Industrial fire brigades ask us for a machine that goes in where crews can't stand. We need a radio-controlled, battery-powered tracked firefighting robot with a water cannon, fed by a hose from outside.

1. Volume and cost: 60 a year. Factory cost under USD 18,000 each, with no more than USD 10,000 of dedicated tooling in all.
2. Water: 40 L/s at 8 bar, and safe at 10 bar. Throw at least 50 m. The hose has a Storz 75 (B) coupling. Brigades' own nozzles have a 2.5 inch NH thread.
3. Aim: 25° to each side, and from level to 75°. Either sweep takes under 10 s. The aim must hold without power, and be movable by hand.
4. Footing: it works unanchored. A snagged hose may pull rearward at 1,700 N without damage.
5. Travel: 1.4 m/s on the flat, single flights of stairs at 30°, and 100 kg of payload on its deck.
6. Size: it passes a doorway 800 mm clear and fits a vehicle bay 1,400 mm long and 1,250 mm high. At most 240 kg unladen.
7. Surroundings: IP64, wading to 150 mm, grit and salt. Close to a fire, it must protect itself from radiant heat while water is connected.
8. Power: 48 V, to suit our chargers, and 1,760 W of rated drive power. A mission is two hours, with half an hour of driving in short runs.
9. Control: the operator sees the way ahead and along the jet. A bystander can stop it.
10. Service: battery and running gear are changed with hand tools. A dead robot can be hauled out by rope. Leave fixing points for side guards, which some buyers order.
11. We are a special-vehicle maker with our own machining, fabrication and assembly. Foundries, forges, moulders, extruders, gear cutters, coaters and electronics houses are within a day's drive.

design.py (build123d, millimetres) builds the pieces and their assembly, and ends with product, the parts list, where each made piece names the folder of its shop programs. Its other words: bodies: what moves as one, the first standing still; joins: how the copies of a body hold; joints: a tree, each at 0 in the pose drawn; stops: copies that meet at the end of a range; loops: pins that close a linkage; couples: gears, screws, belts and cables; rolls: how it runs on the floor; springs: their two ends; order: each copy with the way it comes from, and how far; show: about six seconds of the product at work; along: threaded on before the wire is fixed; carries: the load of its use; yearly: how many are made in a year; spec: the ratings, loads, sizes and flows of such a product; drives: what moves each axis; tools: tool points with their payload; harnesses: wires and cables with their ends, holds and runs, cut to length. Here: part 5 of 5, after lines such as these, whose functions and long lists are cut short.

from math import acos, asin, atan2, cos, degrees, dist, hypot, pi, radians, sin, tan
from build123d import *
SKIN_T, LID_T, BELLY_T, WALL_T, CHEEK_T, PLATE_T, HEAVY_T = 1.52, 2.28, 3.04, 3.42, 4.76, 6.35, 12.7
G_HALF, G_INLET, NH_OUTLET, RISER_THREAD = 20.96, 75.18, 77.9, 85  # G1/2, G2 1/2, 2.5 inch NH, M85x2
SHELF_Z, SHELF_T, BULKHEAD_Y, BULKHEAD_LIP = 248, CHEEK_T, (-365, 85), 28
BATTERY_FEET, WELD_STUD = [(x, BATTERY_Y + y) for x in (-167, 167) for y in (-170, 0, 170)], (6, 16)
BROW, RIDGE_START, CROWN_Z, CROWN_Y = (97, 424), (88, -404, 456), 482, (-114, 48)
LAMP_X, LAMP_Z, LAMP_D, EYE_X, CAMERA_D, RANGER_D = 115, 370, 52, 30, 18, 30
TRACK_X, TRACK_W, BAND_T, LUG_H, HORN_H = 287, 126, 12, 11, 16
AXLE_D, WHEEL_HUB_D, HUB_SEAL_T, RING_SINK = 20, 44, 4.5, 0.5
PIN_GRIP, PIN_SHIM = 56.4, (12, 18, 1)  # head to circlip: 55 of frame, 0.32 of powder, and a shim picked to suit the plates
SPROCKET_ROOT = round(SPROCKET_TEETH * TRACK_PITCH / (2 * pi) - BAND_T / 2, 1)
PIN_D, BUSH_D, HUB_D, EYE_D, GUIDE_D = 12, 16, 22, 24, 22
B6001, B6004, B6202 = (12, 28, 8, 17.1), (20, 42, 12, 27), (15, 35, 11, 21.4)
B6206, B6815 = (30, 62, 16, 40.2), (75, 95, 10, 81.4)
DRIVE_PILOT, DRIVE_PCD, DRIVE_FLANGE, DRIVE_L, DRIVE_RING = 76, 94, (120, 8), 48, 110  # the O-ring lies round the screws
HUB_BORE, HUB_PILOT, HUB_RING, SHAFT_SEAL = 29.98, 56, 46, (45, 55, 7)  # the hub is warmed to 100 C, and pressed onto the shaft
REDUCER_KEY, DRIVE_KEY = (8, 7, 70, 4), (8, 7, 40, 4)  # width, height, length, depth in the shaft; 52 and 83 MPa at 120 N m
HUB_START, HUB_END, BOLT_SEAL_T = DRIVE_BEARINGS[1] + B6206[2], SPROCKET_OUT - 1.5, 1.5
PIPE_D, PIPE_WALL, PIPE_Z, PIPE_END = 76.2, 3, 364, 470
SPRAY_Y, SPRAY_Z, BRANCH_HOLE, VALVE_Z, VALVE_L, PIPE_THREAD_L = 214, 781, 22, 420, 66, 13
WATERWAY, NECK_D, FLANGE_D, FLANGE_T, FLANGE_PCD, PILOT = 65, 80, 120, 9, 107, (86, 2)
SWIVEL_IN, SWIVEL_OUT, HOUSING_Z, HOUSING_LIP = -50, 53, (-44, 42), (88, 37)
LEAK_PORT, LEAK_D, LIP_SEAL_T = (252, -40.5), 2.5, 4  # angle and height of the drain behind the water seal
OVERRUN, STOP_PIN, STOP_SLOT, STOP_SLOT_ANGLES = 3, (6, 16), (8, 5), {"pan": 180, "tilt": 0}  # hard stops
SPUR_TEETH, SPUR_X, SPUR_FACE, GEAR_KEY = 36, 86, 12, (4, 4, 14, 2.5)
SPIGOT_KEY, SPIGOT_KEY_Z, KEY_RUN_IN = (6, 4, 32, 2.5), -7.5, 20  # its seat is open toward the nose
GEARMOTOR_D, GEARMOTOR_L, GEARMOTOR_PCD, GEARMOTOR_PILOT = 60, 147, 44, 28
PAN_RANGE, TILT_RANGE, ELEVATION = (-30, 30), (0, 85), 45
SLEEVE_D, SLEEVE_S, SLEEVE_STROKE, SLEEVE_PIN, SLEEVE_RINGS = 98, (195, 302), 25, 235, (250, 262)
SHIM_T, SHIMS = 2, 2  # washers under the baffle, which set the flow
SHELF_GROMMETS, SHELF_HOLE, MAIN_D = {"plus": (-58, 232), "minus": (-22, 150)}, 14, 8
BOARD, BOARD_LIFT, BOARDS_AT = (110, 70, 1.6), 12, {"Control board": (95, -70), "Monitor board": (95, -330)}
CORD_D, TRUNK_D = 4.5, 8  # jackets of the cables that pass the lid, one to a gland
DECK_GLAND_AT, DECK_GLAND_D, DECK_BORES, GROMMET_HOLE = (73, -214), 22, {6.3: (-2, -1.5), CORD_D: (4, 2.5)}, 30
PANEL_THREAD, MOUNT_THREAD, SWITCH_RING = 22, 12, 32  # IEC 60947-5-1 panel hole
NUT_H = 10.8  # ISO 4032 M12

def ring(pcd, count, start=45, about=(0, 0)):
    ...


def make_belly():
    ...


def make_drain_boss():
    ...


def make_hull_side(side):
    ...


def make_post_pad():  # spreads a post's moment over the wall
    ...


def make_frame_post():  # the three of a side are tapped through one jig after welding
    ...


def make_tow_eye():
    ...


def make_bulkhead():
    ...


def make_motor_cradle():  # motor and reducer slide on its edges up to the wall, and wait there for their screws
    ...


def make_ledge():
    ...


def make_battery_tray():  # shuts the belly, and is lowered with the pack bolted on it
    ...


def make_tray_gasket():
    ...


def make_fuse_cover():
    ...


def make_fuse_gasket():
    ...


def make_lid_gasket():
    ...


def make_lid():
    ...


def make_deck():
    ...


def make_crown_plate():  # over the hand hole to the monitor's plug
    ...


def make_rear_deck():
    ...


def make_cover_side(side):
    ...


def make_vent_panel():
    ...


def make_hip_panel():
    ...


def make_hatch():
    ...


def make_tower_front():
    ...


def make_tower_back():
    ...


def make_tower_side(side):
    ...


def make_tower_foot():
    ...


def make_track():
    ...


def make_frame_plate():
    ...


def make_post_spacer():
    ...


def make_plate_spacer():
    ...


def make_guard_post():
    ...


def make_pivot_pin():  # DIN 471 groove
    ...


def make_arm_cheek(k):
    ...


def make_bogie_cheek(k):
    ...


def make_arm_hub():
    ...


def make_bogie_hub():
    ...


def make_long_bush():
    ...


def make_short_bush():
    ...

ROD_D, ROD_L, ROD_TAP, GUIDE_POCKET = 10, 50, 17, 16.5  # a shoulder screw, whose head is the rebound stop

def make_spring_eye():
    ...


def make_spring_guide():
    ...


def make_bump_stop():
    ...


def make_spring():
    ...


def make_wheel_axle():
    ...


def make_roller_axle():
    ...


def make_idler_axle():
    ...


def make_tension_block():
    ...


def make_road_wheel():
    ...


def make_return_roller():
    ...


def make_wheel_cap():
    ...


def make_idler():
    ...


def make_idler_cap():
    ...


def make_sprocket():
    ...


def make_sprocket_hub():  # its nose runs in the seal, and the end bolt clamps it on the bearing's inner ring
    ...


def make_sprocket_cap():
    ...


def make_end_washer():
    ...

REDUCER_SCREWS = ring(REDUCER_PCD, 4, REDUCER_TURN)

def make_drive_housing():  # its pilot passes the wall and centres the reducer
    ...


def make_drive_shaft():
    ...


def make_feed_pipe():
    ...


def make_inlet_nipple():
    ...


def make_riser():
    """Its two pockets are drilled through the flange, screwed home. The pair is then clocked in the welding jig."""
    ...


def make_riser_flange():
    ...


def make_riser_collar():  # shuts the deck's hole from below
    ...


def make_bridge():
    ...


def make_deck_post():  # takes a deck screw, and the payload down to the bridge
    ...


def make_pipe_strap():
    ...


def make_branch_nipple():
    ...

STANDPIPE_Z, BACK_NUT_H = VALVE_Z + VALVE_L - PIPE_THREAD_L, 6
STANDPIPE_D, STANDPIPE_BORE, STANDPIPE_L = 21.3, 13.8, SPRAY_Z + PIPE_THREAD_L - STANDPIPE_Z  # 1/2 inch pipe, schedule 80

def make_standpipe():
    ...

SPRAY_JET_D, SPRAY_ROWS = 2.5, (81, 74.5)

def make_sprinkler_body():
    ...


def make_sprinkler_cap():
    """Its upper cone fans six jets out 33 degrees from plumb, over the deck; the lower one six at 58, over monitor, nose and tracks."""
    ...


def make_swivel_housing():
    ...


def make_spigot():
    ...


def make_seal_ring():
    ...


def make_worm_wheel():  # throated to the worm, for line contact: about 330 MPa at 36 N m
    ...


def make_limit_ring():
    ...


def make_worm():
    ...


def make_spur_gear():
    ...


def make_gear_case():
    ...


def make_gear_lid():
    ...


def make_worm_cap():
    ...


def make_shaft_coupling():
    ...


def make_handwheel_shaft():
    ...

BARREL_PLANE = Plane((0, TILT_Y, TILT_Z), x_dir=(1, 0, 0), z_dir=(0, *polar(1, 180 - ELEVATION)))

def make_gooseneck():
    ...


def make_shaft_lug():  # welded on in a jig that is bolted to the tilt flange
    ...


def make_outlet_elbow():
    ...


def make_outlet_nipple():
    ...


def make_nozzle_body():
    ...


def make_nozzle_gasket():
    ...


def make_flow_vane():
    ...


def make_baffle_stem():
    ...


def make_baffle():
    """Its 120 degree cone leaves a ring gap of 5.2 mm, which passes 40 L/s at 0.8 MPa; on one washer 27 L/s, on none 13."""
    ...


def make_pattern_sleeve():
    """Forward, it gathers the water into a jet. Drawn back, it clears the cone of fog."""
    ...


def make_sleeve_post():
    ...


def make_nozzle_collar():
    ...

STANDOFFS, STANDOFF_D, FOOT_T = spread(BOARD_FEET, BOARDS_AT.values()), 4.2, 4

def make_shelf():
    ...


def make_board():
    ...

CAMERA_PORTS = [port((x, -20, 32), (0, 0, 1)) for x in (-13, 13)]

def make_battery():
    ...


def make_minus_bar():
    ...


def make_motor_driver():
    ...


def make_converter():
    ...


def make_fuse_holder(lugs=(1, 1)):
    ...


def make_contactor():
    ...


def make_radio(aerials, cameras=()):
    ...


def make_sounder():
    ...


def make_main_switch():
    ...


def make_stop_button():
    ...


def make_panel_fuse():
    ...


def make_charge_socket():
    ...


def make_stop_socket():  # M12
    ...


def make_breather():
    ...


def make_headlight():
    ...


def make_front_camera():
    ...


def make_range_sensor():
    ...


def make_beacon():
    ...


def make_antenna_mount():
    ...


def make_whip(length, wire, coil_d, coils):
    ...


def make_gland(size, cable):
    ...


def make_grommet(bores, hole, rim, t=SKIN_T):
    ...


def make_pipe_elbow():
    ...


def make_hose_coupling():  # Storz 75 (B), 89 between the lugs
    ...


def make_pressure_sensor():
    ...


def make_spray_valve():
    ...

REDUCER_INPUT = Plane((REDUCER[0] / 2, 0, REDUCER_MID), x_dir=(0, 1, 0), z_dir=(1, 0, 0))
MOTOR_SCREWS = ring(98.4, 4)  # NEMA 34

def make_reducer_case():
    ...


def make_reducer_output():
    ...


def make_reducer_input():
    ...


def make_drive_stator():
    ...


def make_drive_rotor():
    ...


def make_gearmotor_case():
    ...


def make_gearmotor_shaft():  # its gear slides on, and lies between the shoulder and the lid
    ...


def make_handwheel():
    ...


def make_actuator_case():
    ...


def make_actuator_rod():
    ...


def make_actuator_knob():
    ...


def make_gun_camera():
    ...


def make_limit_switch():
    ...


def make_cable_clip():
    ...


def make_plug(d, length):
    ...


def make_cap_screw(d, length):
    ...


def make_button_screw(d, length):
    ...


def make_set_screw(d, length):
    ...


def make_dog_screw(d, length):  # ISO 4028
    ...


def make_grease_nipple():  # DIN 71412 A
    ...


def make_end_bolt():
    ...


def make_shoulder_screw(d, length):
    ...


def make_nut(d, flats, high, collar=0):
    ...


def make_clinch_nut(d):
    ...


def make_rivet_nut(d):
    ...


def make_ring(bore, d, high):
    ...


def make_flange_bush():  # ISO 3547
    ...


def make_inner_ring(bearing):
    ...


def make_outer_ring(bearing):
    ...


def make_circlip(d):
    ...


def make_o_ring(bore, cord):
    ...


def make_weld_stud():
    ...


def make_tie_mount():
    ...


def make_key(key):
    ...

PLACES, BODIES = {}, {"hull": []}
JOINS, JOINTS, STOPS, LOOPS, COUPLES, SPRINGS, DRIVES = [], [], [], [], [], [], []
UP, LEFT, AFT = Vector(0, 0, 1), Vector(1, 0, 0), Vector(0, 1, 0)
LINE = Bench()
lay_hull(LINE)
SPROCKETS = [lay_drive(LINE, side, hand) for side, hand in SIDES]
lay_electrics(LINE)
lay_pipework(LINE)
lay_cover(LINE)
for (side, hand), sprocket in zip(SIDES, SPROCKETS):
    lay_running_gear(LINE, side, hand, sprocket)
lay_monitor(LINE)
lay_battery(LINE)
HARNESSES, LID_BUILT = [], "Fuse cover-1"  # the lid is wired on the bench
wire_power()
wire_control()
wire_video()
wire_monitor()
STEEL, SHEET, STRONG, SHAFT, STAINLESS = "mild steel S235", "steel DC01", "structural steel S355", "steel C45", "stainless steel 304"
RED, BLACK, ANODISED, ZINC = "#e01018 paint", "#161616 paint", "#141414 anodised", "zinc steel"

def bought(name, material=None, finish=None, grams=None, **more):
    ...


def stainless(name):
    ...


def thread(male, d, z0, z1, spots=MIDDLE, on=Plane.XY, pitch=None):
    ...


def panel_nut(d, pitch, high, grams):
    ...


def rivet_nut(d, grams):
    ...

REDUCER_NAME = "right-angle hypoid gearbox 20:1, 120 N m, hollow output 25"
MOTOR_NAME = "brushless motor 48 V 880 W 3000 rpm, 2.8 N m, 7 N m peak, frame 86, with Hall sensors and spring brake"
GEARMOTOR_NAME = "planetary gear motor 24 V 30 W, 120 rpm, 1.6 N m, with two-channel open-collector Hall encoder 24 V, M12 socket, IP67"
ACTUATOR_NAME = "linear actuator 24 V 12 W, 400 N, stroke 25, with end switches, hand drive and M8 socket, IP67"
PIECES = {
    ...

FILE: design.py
    "Deck grommet": bought("slit rubber grommet for two cables in a 22 mm hole", "rubber EPDM", "black rubber", 3),
    "Shelf grommet": bought("rubber grommet for a 14 mm hole", "rubber EPDM", "black rubber", 2),
    "Tower grommet": bought("rubber grommet for a 30 mm hole", "rubber EPDM", "black rubber", 6),
    "Pipe elbow": bought("butt-weld elbow 90 degrees, 76.2 x 3, short radius", STAINLESS, "stainless steel", 650),
    "Hose coupling": bought("fire hose coupling Storz 75 (B) x G2 1/2 with gaskets", "aluminium", "aluminium", 560,
                            threads=thread(False, G_INLET, 0, 18)),
    "Pressure sensor": bought("pressure sensor 0 to 16 bar, G1/2, 12 V 0.2 W, output 0 to 10 V, IP67", STAINLESS,
                              "stainless steel", 110, threads=thread(False, G_HALF, 0, PIPE_THREAD_L + 1)),
    "Spray valve": bought("solenoid valve G1/2, 16 bar, 12 V 8 W", STAINLESS, "stainless steel", 420, threads=thread(False, G_HALF,
            0, PIPE_THREAD_L + 1) + thread(False, G_HALF, VALVE_L, VALVE_L - PIPE_THREAD_L - 1)),
    "Reducer case": bought(REDUCER_NAME, "aluminium", "aluminium", 3600, threads=thread(False, 8, -WALL_T, -WALL_T - 18,
            ring(DRIVE_PCD, 4)) + thread(False, 6, -WALL_T, -WALL_T - 15, REDUCER_SCREWS)
            + thread(False, 6, 0, -10, MOTOR_SCREWS, REDUCER_INPUT)),
    "Reducer output": bought(REDUCER_NAME, "steel", "steel", 500),
    "Reducer input": bought(REDUCER_NAME, "steel", "steel", 58),
    "Drive stator": bought(MOTOR_NAME, "steel", BLACK, 5000),
    "Drive rotor": bought(MOTOR_NAME, "steel", "steel", 240),
    "Gearmotor case": bought(GEARMOTOR_NAME, "steel", BLACK, 1250, threads=thread(False, 5, 0, -10, ring(GEARMOTOR_PCD, 4))),
    "Gearmotor shaft": bought(GEARMOTOR_NAME, "steel", "steel", 90),
    "Handwheel": bought("two-spoke polyamide handwheel 110 with steel bush, bore 12", "PA6-GF30", "black plastic", 140),
    "Actuator case": bought(ACTUATOR_NAME, "aluminium", "aluminium", 560, threads=thread(True, 6, 16, 30)),
    "Actuator rod": bought(ACTUATOR_NAME, "stainless steel", "stainless steel", 70),
    "Actuator knob": bought("mushroom knob 33, M6", "bakelite", "black plastic", 20, threads=thread(False, 6, 28, 15)),
    "Gun camera": bought("flanged bullet camera 1080p 12 V 1.5 W, IP68", "stainless steel", "stainless steel", 70),
    "Limit switch": bought("reed proximity sensor M8x1 with M8 socket, IP67", "stainless steel", "stainless steel", 10,
                           threads=thread(True, 8, 0, -6, pitch=1)),
    "Cable clip": bought("P cable clip 7, hole 8.4", "stainless steel", "stainless steel", 2.5),
    "Port plug": bought("screw plug DIN 908 M8x1", "stainless steel", RED, 5, threads=thread(True, 8, 0, -6, pitch=1)),
    "Drain plug": bought("screw plug DIN 908 M10x1 with sealing ring", "stainless steel", RED, 8, threads=thread(True, 10, 0, -8,
            pitch=1)),
    "Grease nipple": bought("grease nipple DIN 71412 A M6", "stainless steel", "stainless steel", 3, threads=thread(True, 6, 0, -5.5)),
    "Sealing washer": bought("bonded sealing washer M8, 8.7x14x1", "stainless steel", "stainless steel", 0.7),
    "Bolt seal": bought("bonded sealing washer M10, 10.7x16x1.5", "stainless steel", "stainless steel", 1.2),
    "Shaft seal": bought("radial shaft seal 45x55x7 with dust lip", "rubber NBR", "black rubber", 11),
    "Hub seal": bought("radial shaft seal 20x35x4.5 with dust lip", "rubber NBR", "black rubber", 6),
    "Worm seal": bought("radial shaft seal 12x19x5", "rubber NBR", "black rubber", 2),
    "Swivel seal": bought("radial shaft seal 80x88x4", "rubber NBR", "black rubber", 7),
    "Housing O ring": bought("ORING 108x2"),
    "Hub O ring": bought("ORING 44x2"),
    "Switch O ring": bought("ORING 30x2"),
    "Swivel O ring": bought("ORING 69.5x2.5"),
    "Flange O ring": bought("ORING 74x2.5"),
    "Sleeve O ring": bought("ORING 75.5x2.5"),
    "Flange bush": bought("self-lubricating flanged plain bearing 12x14x12, fibre-filled polymer, 80 MPa", "PA6-GF30",
                          "dark grey plastic", 1),
    "Inner ring 6001": bought("BEARING 6001"),
    "Outer ring 6001": bought("BEARING 6001"),
    "Inner ring 6202": bought("ball bearing 6202-2RS", "steel", "steel", 14),
    "Outer ring 6202": bought("ball bearing 6202-2RS", "steel", "steel", 31),
    "Inner ring 6004": bought("ball bearing 6004-2RS", "steel", "steel", 22),
    "Outer ring 6004": bought("ball bearing 6004-2RS", "steel", "steel", 47),
    "Inner ring 6206": bought("ball bearing 6206-2RS", "steel", "steel", 65),
    "Outer ring 6206": bought("ball bearing 6206-2RS", "steel", "steel", 135),
    "Inner ring 6815": bought("ball bearing 6815-2RS", "steel", "steel", 55),
    "Outer ring 6815": bought("ball bearing 6815-2RS", "steel", "steel", 95),
    "Circlip 12": bought("circlip DIN 471 12x1", "spring steel", "blackened steel", 0.6, flexible=True),
    "Circlip 15": bought("circlip DIN 471 15x1", "spring steel", "blackened steel", 1, flexible=True),
    "Circlip 20": bought("circlip DIN 471 20x1.2", "spring steel", "blackened steel", 2, flexible=True),
    "Circlip 75": bought("circlip DIN 471 75x2.5", "spring steel", "blackened steel", 22, flexible=True),
    "Drive key": bought("parallel key DIN 6885 A 8x7x40", "steel", "steel", 17),
    "Reducer key": bought("parallel key DIN 6885 A 8x7x70", "steel", "steel", 30),
    "Spigot key": bought("parallel key DIN 6885-3 A 6x4x32", "steel", "steel", 6),
    "Gear key": bought("parallel key DIN 6885 A 4x4x14", "steel", "steel", 2),
    "Spring pin 20": bought("spring pin ISO 8752 4x20", "stainless steel", "stainless steel", 1.3),
    "Spring pin 26": bought("spring pin ISO 8752 4x26", "stainless steel", "stainless steel", 1.7),
    "Stop pin": stainless("ISO2338 6x16"),
    "Magnet": bought("MAGNET 6x3"),
    "Standoff": bought("STANDOFF M3x12"),
    "Rivet nut M4": rivet_nut(4, 2),
    "Rivet nut M6": rivet_nut(6, 6),
    "Clinch nut M4": bought("CLINCH M4"),
    "Clinch nut M6": bought("CLINCH M6"),
    "Tension screw": bought("fully threaded socket cap screw M12x140 with locking patch", "stainless steel", "stainless steel", 120,
                            threads=thread(True, 12, 0, -140)),
    "Flow washer": stainless("ISO7089 M10"),
    "Pin shim": bought("shim ring DIN 988 12x18x1, stainless", "stainless steel", "stainless steel", 1.1),
    "Tie mount": bought("cable tie mount 19x19, heat-stabilised nylon, for bonding", "PA6", "black plastic", 0.8),
    "Weld stud": bought("weld stud ISO 13918 PT M6x16", "steel", ZINC, 3.3, threads=thread(True, 6, WELD_STUD[1], 1)),
    "Nut M12": bought("ISO4032 M12"),
    "Lock nut M6": bought("ISO7040 M6"),
    "Lock nut M10": bought("ISO7040 M10"),
    "Lock nut M12": bought("ISO7040 M12"),
    "Back nut": bought("back nut G1/2", "stainless steel", "stainless steel", 14, threads=thread(False, G_HALF, 0, BACK_NUT_H)),
    "Panel nut M22": panel_nut(PANEL_THREAD, 1, 4, 8),
    "Gland nut M12": panel_nut(12, 1.5, 4, 3),
    "Gland nut M16": panel_nut(16, 1.5, 4, 4),
    "Antenna nut": panel_nut(MOUNT_THREAD, 1, 4, 4),
    "Headlight nut": panel_nut(LAMP_D, 1.5, 5, 40),
    "Front camera nut": panel_nut(CAMERA_D, 1, 4, 8),
    "Range sensor nut": panel_nut(RANGER_D, 1.5, 5, 17),
    "Shoulder screw 55": bought("shoulder screw ISO 7379 12x55 M10", "stainless steel", "stainless steel", 75,
                                threads=thread(True, 10, -55, -71)),
    "Shoulder screw 40": bought("shoulder screw ISO 7379 12x40 M10", "stainless steel", "stainless steel", 62,
                                threads=thread(True, 10, -40, -56)),
    "Strut rod": bought("shoulder screw ISO 7379 10x50 M8", "stainless steel", "stainless steel", 45,
                        threads=thread(True, 8, -ROD_L, -ROD_L - 13)),
    "End bolt": bought("ISO4017 M10x25"),
    "Set screw M6x10": bought("ISO4026 M6x10"),
    "Dog screw M6x16": bought("dog-point set screw ISO 4028 M6x16", "stainless steel", "stainless steel", 2.8,
                              threads=thread(True, 6, 0, -13)),
    "Button screw M4x8": stainless("ISO7380 M4x8"),
    "Button screw M4x12": stainless("ISO7380 M4x12"),
    "Button screw M4x16": stainless("ISO7380 M4x16"),
    "Button screw M5x16": stainless("ISO7380 M5x16"),
    "Button screw M6x10": stainless("ISO7380 M6x10"),
    "Button screw M6x16": stainless("ISO7380 M6x16"),
    "Button screw M6x18": stainless("ISO7380 M6x18"),
    "Button screw M6x30": stainless("ISO7380 M6x30"),
    "Button screw M8x35": stainless("ISO7380 M8x35"),
    "Flange screw M6x18": {"bought": "ISO4762 M6x18", "finish": RED},
    "Cap screw M3x8": stainless("ISO4762 M3x8"),
    "Cap screw M4x40": stainless("ISO4762 M4x40"),
    "Cap screw M5x16": stainless("ISO4762 M5x16"),
    "Cap screw M6x16": stainless("ISO4762 M6x16"),
    "Cap screw M6x18": stainless("ISO4762 M6x18"),
    "Cap screw M6x25": stainless("ISO4762 M6x25"),
    "Cap screw M6x45": stainless("ISO4762 M6x45"),
    "Cap screw M8x25": stainless("ISO4762 M8x25"),
    "Cap screw M12x80": stainless("ISO4762 M12x80"),
}


def copies(piece, shape):
    return [place * shape for place in PLACES[piece]]


if __name__ == "__main__":
    assembly = Compound(children=[
        *copies("Belly", make_belly()),  # Belly

        *copies("Hull side left", make_hull_side(1)),  # Hull side left
        *copies("Hull side right", make_hull_side(-1)),  # Hull side right
        *copies("Post pad", make_post_pad()),  # Post pad
        *copies("Drain boss", make_drain_boss()),  # Drain boss
        *copies("Frame post", make_frame_post()),  # Frame post
        *copies("Tow eye", make_tow_eye()),  # Tow eye
        *copies("Bulkhead", make_bulkhead()),  # Bulkhead
        *copies("Ledge", make_ledge()),  # Ledge
        *copies("Battery tray", make_battery_tray()),  # Battery tray
        *copies("Lid gasket", make_lid_gasket()),  # Lid gasket
        *copies("Lid", make_lid()),  # Lid
        *copies("Deck", make_deck()),  # Deck
        *copies("Rear deck", make_rear_deck()),  # Rear deck
        *copies("Cover side left", make_cover_side(1)),  # Cover side left
        *copies("Cover side right", make_cover_side(-1)),  # Cover side right
        *copies("Vent panel", make_vent_panel()),  # Vent panel
        *copies("Hip panel", make_hip_panel()),  # Hip panel
        *copies("Hatch", make_hatch()),  # Hatch
        *copies("Tower front", make_tower_front()),  # Tower front
        *copies("Tower back", make_tower_back()),  # Tower back
        *copies("Tower side left", make_tower_side(1)),  # Tower side left
        *copies("Tower side right", make_tower_side(-1)),  # Tower side right
        *copies("Tower foot", make_tower_foot()),  # Tower foot
        *copies("Frame plate", make_frame_plate()),  # Frame plate
        *copies("Post spacer", make_post_spacer()),  # Post spacer
        *copies("Plate spacer", make_plate_spacer()),  # Plate spacer
        *copies("Guard post", make_guard_post()),  # Guard post
        *copies("Pivot pin", make_pivot_pin()),  # Pivot pin
        *copies("Arm cheek 1", make_arm_cheek(0)),  # Arm cheek 1
        *copies("Arm cheek 2", make_arm_cheek(1)),  # Arm cheek 2
        *copies("Arm cheek 3", make_arm_cheek(2)),  # Arm cheek 3
        *copies("Arm cheek 4", make_arm_cheek(3)),  # Arm cheek 4
        *copies("Bogie cheek 1", make_bogie_cheek(0)),  # Bogie cheek 1
        *copies("Bogie cheek 2", make_bogie_cheek(2)),  # Bogie cheek 2
        *copies("Arm hub", make_arm_hub()),  # Arm hub
        *copies("Bogie hub", make_bogie_hub()),  # Bogie hub
        *copies("Long bush", make_long_bush()),  # Long bush
        *copies("Short bush", make_short_bush()),  # Short bush
        *copies("Spring eye", make_spring_eye()),  # Spring eye
        *copies("Spring guide", make_spring_guide()),  # Spring guide
        *copies("Bump stop", make_bump_stop()),  # Bump stop
        *copies("Spring", make_spring()),  # Spring
        *copies("Wheel axle", make_wheel_axle()),  # Wheel axle
        *copies("Roller axle", make_roller_axle()),  # Roller axle
        *copies("Idler axle", make_idler_axle()),  # Idler axle
        *copies("Tension block", make_tension_block()),  # Tension block
        *copies("Road wheel", make_road_wheel()),  # Road wheel
        *copies("Road wheel cap", make_wheel_cap()),  # Road wheel cap
        *copies("Idler", make_idler()),  # Idler
        *copies("Idler cap", make_idler_cap()),  # Idler cap
        *copies("Sprocket", make_sprocket()),  # Sprocket
        *copies("Sprocket hub", make_sprocket_hub()),  # Sprocket hub
        *copies("Sprocket cap", make_sprocket_cap()),  # Sprocket cap
        *copies("End washer", make_end_washer()),  # End washer
        *copies("Drive housing", make_drive_housing()),  # Drive housing
        *copies("Drive shaft", make_drive_shaft()),  # Drive shaft
        *copies("Feed pipe", make_feed_pipe()),  # Feed pipe
        *copies("Inlet nipple", make_inlet_nipple()),  # Inlet nipple
        *copies("Riser", make_riser()),  # Riser
        *copies("Riser flange", make_riser_flange()),  # Riser flange
        *copies("Bridge", make_bridge()),  # Bridge
        *copies("Deck post", make_deck_post()),  # Deck post
        *copies("Pipe strap", make_pipe_strap()),  # Pipe strap
        *copies("Branch nipple", make_branch_nipple()),  # Branch nipple
        *copies("Standpipe", make_standpipe()),  # Standpipe
        *copies("Sprinkler body", make_sprinkler_body()),  # Sprinkler body
        *copies("Sprinkler cap", make_sprinkler_cap()),  # Sprinkler cap
        *copies("Swivel housing", make_swivel_housing()),  # Swivel housing
        *copies("Spigot", make_spigot()),  # Spigot
        *copies("Seal ring", make_seal_ring()),  # Seal ring
        *copies("Worm wheel", make_worm_wheel()),  # Worm wheel
        *copies("Limit ring", make_limit_ring()),  # Limit ring
        *copies("Worm", make_worm()),  # Worm
        *copies("Spur gear", make_spur_gear()),  # Spur gear
        *copies("Gear case", make_gear_case()),  # Gear case
        *copies("Gear lid", make_gear_lid()),  # Gear lid
        *copies("Worm cap", make_worm_cap()),  # Worm cap
        *copies("Shaft coupling", make_shaft_coupling()),  # Shaft coupling
        *copies("Handwheel shaft", make_handwheel_shaft()),  # Handwheel shaft
        *copies("Gooseneck", make_gooseneck()),  # Gooseneck
        *copies("Shaft lug", make_shaft_lug()),  # Shaft lug
        *copies("Outlet elbow", make_outlet_elbow()),  # Outlet elbow
        *copies("Outlet nipple", make_outlet_nipple()),  # Outlet nipple
        *copies("Nozzle body", make_nozzle_body()),  # Nozzle body
        *copies("Nozzle gasket", make_nozzle_gasket()),  # Nozzle gasket
        *copies("Flow vane", make_flow_vane()),  # Flow vane
        *copies("Baffle stem", make_baffle_stem()),  # Baffle stem
        *copies("Baffle", make_baffle()),  # Baffle
        *copies("Pattern sleeve", make_pattern_sleeve()),  # Pattern sleeve
        *copies("Sleeve post", make_sleeve_post()),  # Sleeve post
        *copies("Nozzle collar", make_nozzle_collar()),  # Nozzle collar
        *copies("Shelf", make_shelf()),  # Shelf
        *copies("Control board", make_board()),  # Control board
        *copies("Monitor board", make_board()),  # Monitor board
        *copies("Return roller", make_return_roller()),  # Return roller
        *copies("Motor cradle", make_motor_cradle()),  # Motor cradle
        *copies("Tray gasket", make_tray_gasket()),  # Tray gasket
        *copies("Fuse cover", make_fuse_cover()),  # Fuse cover
        *copies("Fuse gasket", make_fuse_gasket()),  # Fuse gasket
        *copies("Crown plate", make_crown_plate()),  # Crown plate
        *copies("Riser collar", make_riser_collar()),  # Riser collar
        *copies("Track", make_track()),  # Track
        *copies("Battery", make_battery()),  # Battery
        *copies("Minus bar", make_minus_bar()),  # Minus bar
        *copies("Motor driver", make_motor_driver()),  # Motor driver
        *copies("Converter 24 V", make_converter()),  # Converter 24 V
        *copies("Converter 12 V", make_converter()),  # Converter 12 V
        *copies("Fuse 100 A", make_fuse_holder((1, 2))),  # Fuse 100 A
        *copies("Charge fuse", make_fuse_holder()),  # Charge fuse
        *copies("Charge diode", make_fuse_holder()),  # Charge diode
        *copies("Control fuse", make_panel_fuse()),  # Control fuse
        *copies("Monitor fuse", make_panel_fuse()),  # Monitor fuse
        *copies("Contactor", make_contactor()),  # Contactor
        *copies("Control radio", make_radio(1)),  # Control radio
        *copies("Video radio", make_radio(2, CAMERA_PORTS)),  # Video radio
        *copies("Sounder", make_sounder()),  # Sounder
        *copies("Main switch", make_main_switch()),  # Main switch
        *copies("Stop button", make_stop_button()),  # Stop button
        *copies("Charge socket", make_charge_socket()),  # Charge socket
        *copies("Stop socket", make_stop_socket()),  # Stop socket
        *copies("Headlight", make_headlight()),  # Headlight
        *copies("Front camera", make_front_camera()),  # Front camera
        *copies("Range sensor", make_range_sensor()),  # Range sensor
        *copies("Beacon", make_beacon()),  # Beacon
        *copies("Antenna mount", make_antenna_mount()),  # Antenna mount
        *copies("Long whip", make_whip(640, 3, 9, [(114, 150), (484, 524)])),  # Long whip
        *copies("Short whip", make_whip(190, 2, 5, [(110, 122)])),  # Short whip
        *copies("Breather", make_breather()),  # Breather
        *copies("Gland M12", make_gland(12, CORD_D)),  # Gland M12
        *copies("Gland M16", make_gland(16, TRUNK_D)),  # Gland M16
        *copies("Deck grommet", make_grommet(DECK_BORES, DECK_GLAND_D + 0.4, 28)),  # Deck grommet
        *copies("Shelf grommet", make_grommet({MAIN_D: (0, 0)}, SHELF_HOLE, 19, SHELF_T)),  # Shelf grommet
        *copies("Tower grommet", make_grommet({STANDPIPE_D: (0, 0)}, GROMMET_HOLE, 42)),  # Tower grommet
        *copies("Pipe elbow", make_pipe_elbow()),  # Pipe elbow
        *copies("Hose coupling", make_hose_coupling()),  # Hose coupling
        *copies("Pressure sensor", make_pressure_sensor()),  # Pressure sensor
        *copies("Spray valve", make_spray_valve()),  # Spray valve
        *copies("Reducer case", make_reducer_case()),  # Reducer case
        *copies("Reducer output", make_reducer_output()),  # Reducer output
        *copies("Reducer input", make_reducer_input()),  # Reducer input
        *copies("Drive stator", make_drive_stator()),  # Drive stator
        *copies("Drive rotor", make_drive_rotor()),  # Drive rotor
        *copies("Gearmotor case", make_gearmotor_case()),  # Gearmotor case
        *copies("Gearmotor shaft", make_gearmotor_shaft()),  # Gearmotor shaft
        *copies("Handwheel", make_handwheel()),  # Handwheel
        *copies("Actuator case", make_actuator_case()),  # Actuator case
        *copies("Actuator rod", make_actuator_rod()),  # Actuator rod
        *copies("Actuator knob", make_actuator_knob()),  # Actuator knob
        *copies("Gun camera", make_gun_camera()),  # Gun camera
        *copies("Limit switch", make_limit_switch()),  # Limit switch
        *copies("Cable clip", make_cable_clip()),  # Cable clip
        *copies("Port plug", make_plug(8, 6)),  # Port plug
        *copies("Drain plug", make_plug(10, 8)),  # Drain plug
        *copies("Grease nipple", make_grease_nipple()),  # Grease nipple
        *copies("Sealing washer", make_ring(8.7, 14, 1)),  # Sealing washer
        *copies("Bolt seal", make_ring(10.7, 16, BOLT_SEAL_T)),  # Bolt seal
        *copies("Shaft seal", make_ring(*SHAFT_SEAL)),  # Shaft seal
        *copies("Hub seal", make_ring(AXLE_D, B6202[1], HUB_SEAL_T)),  # Hub seal
        *copies("Worm seal", make_ring(12, 19, 5)),  # Worm seal
        *copies("Swivel seal", make_ring(NECK_D, HOUSING_LIP[0], LIP_SEAL_T)),  # Swivel seal
        *copies("Housing O ring", make_o_ring(DRIVE_RING - 2, 2)),  # Housing O ring
        *copies("Hub O ring", make_o_ring(HUB_RING - 2, 2)),  # Hub O ring
        *copies("Switch O ring", make_o_ring(SWITCH_RING - 2, 2)),  # Switch O ring
        *copies("Swivel O ring", make_o_ring(69.5, 2.5)),  # Swivel O ring
        *copies("Flange O ring", make_o_ring(74, 2.5)),  # Flange O ring
        *copies("Sleeve O ring", make_o_ring(75.5, 2.5)),  # Sleeve O ring
        *copies("Flange bush", make_flange_bush()),  # Flange bush
        *copies("Inner ring 6001", make_inner_ring(B6001)),  # Inner ring 6001
        *copies("Outer ring 6001", make_outer_ring(B6001)),  # Outer ring 6001
        *copies("Inner ring 6202", make_inner_ring(B6202)),  # Inner ring 6202
        *copies("Outer ring 6202", make_outer_ring(B6202)),  # Outer ring 6202
        *copies("Inner ring 6004", make_inner_ring(B6004)),  # Inner ring 6004
        *copies("Outer ring 6004", make_outer_ring(B6004)),  # Outer ring 6004
        *copies("Inner ring 6206", make_inner_ring(B6206)),  # Inner ring 6206
        *copies("Outer ring 6206", make_outer_ring(B6206)),  # Outer ring 6206
        *copies("Inner ring 6815", make_inner_ring(B6815)),  # Inner ring 6815
        *copies("Outer ring 6815", make_outer_ring(B6815)),  # Outer ring 6815
        *copies("Circlip 12", make_circlip(12)),  # Circlip 12
        *copies("Circlip 15", make_circlip(15)),  # Circlip 15
        *copies("Circlip 20", make_circlip(20)),  # Circlip 20
        *copies("Circlip 75", make_circlip(75)),  # Circlip 75
        *copies("Drive key", make_key(DRIVE_KEY)),  # Drive key
        *copies("Reducer key", make_key(REDUCER_KEY)),  # Reducer key
        *copies("Spigot key", make_key(SPIGOT_KEY)),  # Spigot key
        *copies("Gear key", make_key(GEAR_KEY)),  # Gear key
        *copies("Spring pin 20", make_ring(2.4, 4, 20)),  # Spring pin 20
        *copies("Spring pin 26", make_ring(2.4, 4, 26)),  # Spring pin 26
        *copies("Stop pin", make_ring(0, *STOP_PIN)),  # Stop pin
        *copies("Magnet", make_ring(0, 6, 3)),  # Magnet
        *copies("Standoff", make_ring(3, STANDOFF_D, BOARD_LIFT)),  # Standoff
        *copies("Rivet nut M4", make_rivet_nut(4)),  # Rivet nut M4
        *copies("Rivet nut M6", make_rivet_nut(6)),  # Rivet nut M6
        *copies("Clinch nut M4", make_clinch_nut(4)),  # Clinch nut M4
        *copies("Clinch nut M6", make_clinch_nut(6)),  # Clinch nut M6
        *copies("Tension screw", make_cap_screw(12, 140)),  # Tension screw
        *copies("Flow washer", make_ring(10.5, 20, SHIM_T)),  # Flow washer
        *copies("Pin shim", make_ring(*PIN_SHIM)),  # Pin shim
        *copies("Tie mount", make_tie_mount()),  # Tie mount
        *copies("Weld stud", make_weld_stud()),  # Weld stud
        *copies("Nut M12", make_nut(12, 18, NUT_H)),  # Nut M12
        *copies("Lock nut M6", make_nut(6, 10, 5.2, 1.8)),  # Lock nut M6
        *copies("Lock nut M10", make_nut(10, 16, 8.4, 3)),  # Lock nut M10
        *copies("Lock nut M12", make_nut(12, 18, NUT_H, 3.6)),  # Lock nut M12
        *copies("Back nut", make_nut(G_HALF, 27, BACK_NUT_H)),  # Back nut
        *copies("Panel nut M22", make_nut(PANEL_THREAD, 27, 4)),  # Panel nut M22
        *copies("Gland nut M12", make_nut(12, 15, 4)),  # Gland nut M12
        *copies("Gland nut M16", make_nut(16, 19, 4)),  # Gland nut M16
        *copies("Antenna nut", make_nut(MOUNT_THREAD, 16, 4)),  # Antenna nut
        *copies("Headlight nut", make_nut(LAMP_D, 60, 5)),  # Headlight nut
        *copies("Front camera nut", make_nut(CAMERA_D, 24, 4)),  # Front camera nut
        *copies("Range sensor nut", make_nut(RANGER_D, 36, 5)),  # Range sensor nut
        *copies("Shoulder screw 55", make_shoulder_screw(PIN_D, 55)),  # Shoulder screw 55
        *copies("Shoulder screw 40", make_shoulder_screw(PIN_D, 40)),  # Shoulder screw 40
        *copies("Strut rod", make_shoulder_screw(ROD_D, ROD_L)),  # Strut rod
        *copies("End bolt", make_end_bolt()),  # End bolt
        *copies("Set screw M6x10", make_set_screw(6, 10)),  # Set screw M6x10
        *copies("Dog screw M6x16", make_dog_screw(6, 16)),  # Dog screw M6x16
        *copies("Button screw M4x8", make_button_screw(4, 8)),  # Button screw M4x8
        *copies("Button screw M4x12", make_button_screw(4, 12)),  # Button screw M4x12
        *copies("Button screw M4x16", make_button_screw(4, 16)),  # Button screw M4x16
        *copies("Button screw M5x16", make_button_screw(5, 16)),  # Button screw M5x16
        *copies("Button screw M6x10", make_button_screw(6, 10)),  # Button screw M6x10
        *copies("Button screw M6x16", make_button_screw(6, 16)),  # Button screw M6x16
        *copies("Button screw M6x18", make_button_screw(6, 18)),  # Button screw M6x18
        *copies("Button screw M6x30", make_button_screw(6, 30)),  # Button screw M6x30
        *copies("Button screw M8x35", make_button_screw(8, 35)),  # Button screw M8x35
        *copies("Flange screw M6x18", make_cap_screw(6, 18)),  # Flange screw M6x18
        *copies("Cap screw M3x8", make_cap_screw(3, 8)),  # Cap screw M3x8
        *copies("Cap screw M4x40", make_cap_screw(4, 40)),  # Cap screw M4x40
        *copies("Cap screw M5x16", make_cap_screw(5, 16)),  # Cap screw M5x16
        *copies("Cap screw M6x16", make_cap_screw(6, 16)),  # Cap screw M6x16
        *copies("Cap screw M6x18", make_cap_screw(6, 18)),  # Cap screw M6x18
        *copies("Cap screw M6x25", make_cap_screw(6, 25)),  # Cap screw M6x25
        *copies("Cap screw M6x45", make_cap_screw(6, 45)),  # Cap screw M6x45
        *copies("Cap screw M8x25", make_cap_screw(8, 25)),  # Cap screw M8x25
        *copies("Cap screw M12x80", make_cap_screw(12, 80)),  # Cap screw M12x80
    ])

INLET_MOUTH, ADVANCE, PAYLOAD = (0, PIPE_END + 66, PIPE_Z), 450, 100
# The pressure sensor feeds the handset's gauge, and the alarm above 10 bar.
RECOIL, JET_FLOOR = 1600, {13: 0, 27: 30, 40: 41}  # N at 8 bar; L/s at 8 bar: degrees of elevation
ADVANCE_TURN = round(degrees(ADVANCE / (SPROCKET_ROOT + BAND_T / 2)))
product = {
    "name": "Tracked firefighting robot",
    "yearly": 60,
    "pieces": PIECES,
    "bodies": BODIES,
    "joins": JOINS,
    "joints": JOINTS,
    "stops": STOPS,
    "loops": LOOPS,
    "couples": COUPLES,
    "rolls": {"along": [0, -1, 0], "wheels": []},  # it runs on its tracks, so no wheel touches the floor
    "springs": SPRINGS,
    "drives": DRIVES,
    "harnesses": HARNESSES,
    "order": LINE.steps,
    "tools": [{"on": "Deck-1", "at": [0, sum(CROWN_Y) / 2, CROWN_Z + SKIN_T], "payload_kg": PAYLOAD}],
    "carries": [{"on": ["Deck-1"], "newtons": 10 * PAYLOAD}],
    "show": [
        {"light": True, "seconds": 0.3},
        {"move": {"roll": ADVANCE, "left sprocket": ADVANCE_TURN, "right sprocket": ADVANCE_TURN, "tilt": -15}, "seconds": 1.8},
        {"move": {"pan": 30, "tilt": ELEVATION - JET_FLOOR[40]}, "seconds": 1.2},
        {"move": {"pan": -30, "tilt": -38, "pattern": -SLEEVE_STROKE}, "seconds": 2},
        {"move": {"pan": 0, "tilt": 0, "pattern": 0}, "seconds": 1.2},
    ],
    "spec": {
        "size": [None, 700, None], "grams": 200000, "volts": 48, "watts": 1760, "ip": 64,
        "flows": [{"of": "water", "bar": 10, "in": INLET_MOUTH,
                   "out": tuple(BARREL_PLANE.from_local_coords((30, 0, SLEEVE_S[1] - 4)))},
                  {"of": "water", "bar": 10, "in": INLET_MOUTH, "out": (13, SPRAY_Y, SPRAY_Z + SPRAY_ROWS[0])}],
        "loads": [{"on": "Nozzle body-1", "newtons": RECOIL, "way": tuple(-BARREL_PLANE.z_dir)}, {"in": "Gooseneck-1", "bar": 10},
                  {"on": "Hose coupling-1", "newtons": 1700, "way": tuple(AFT)}],
    },
}
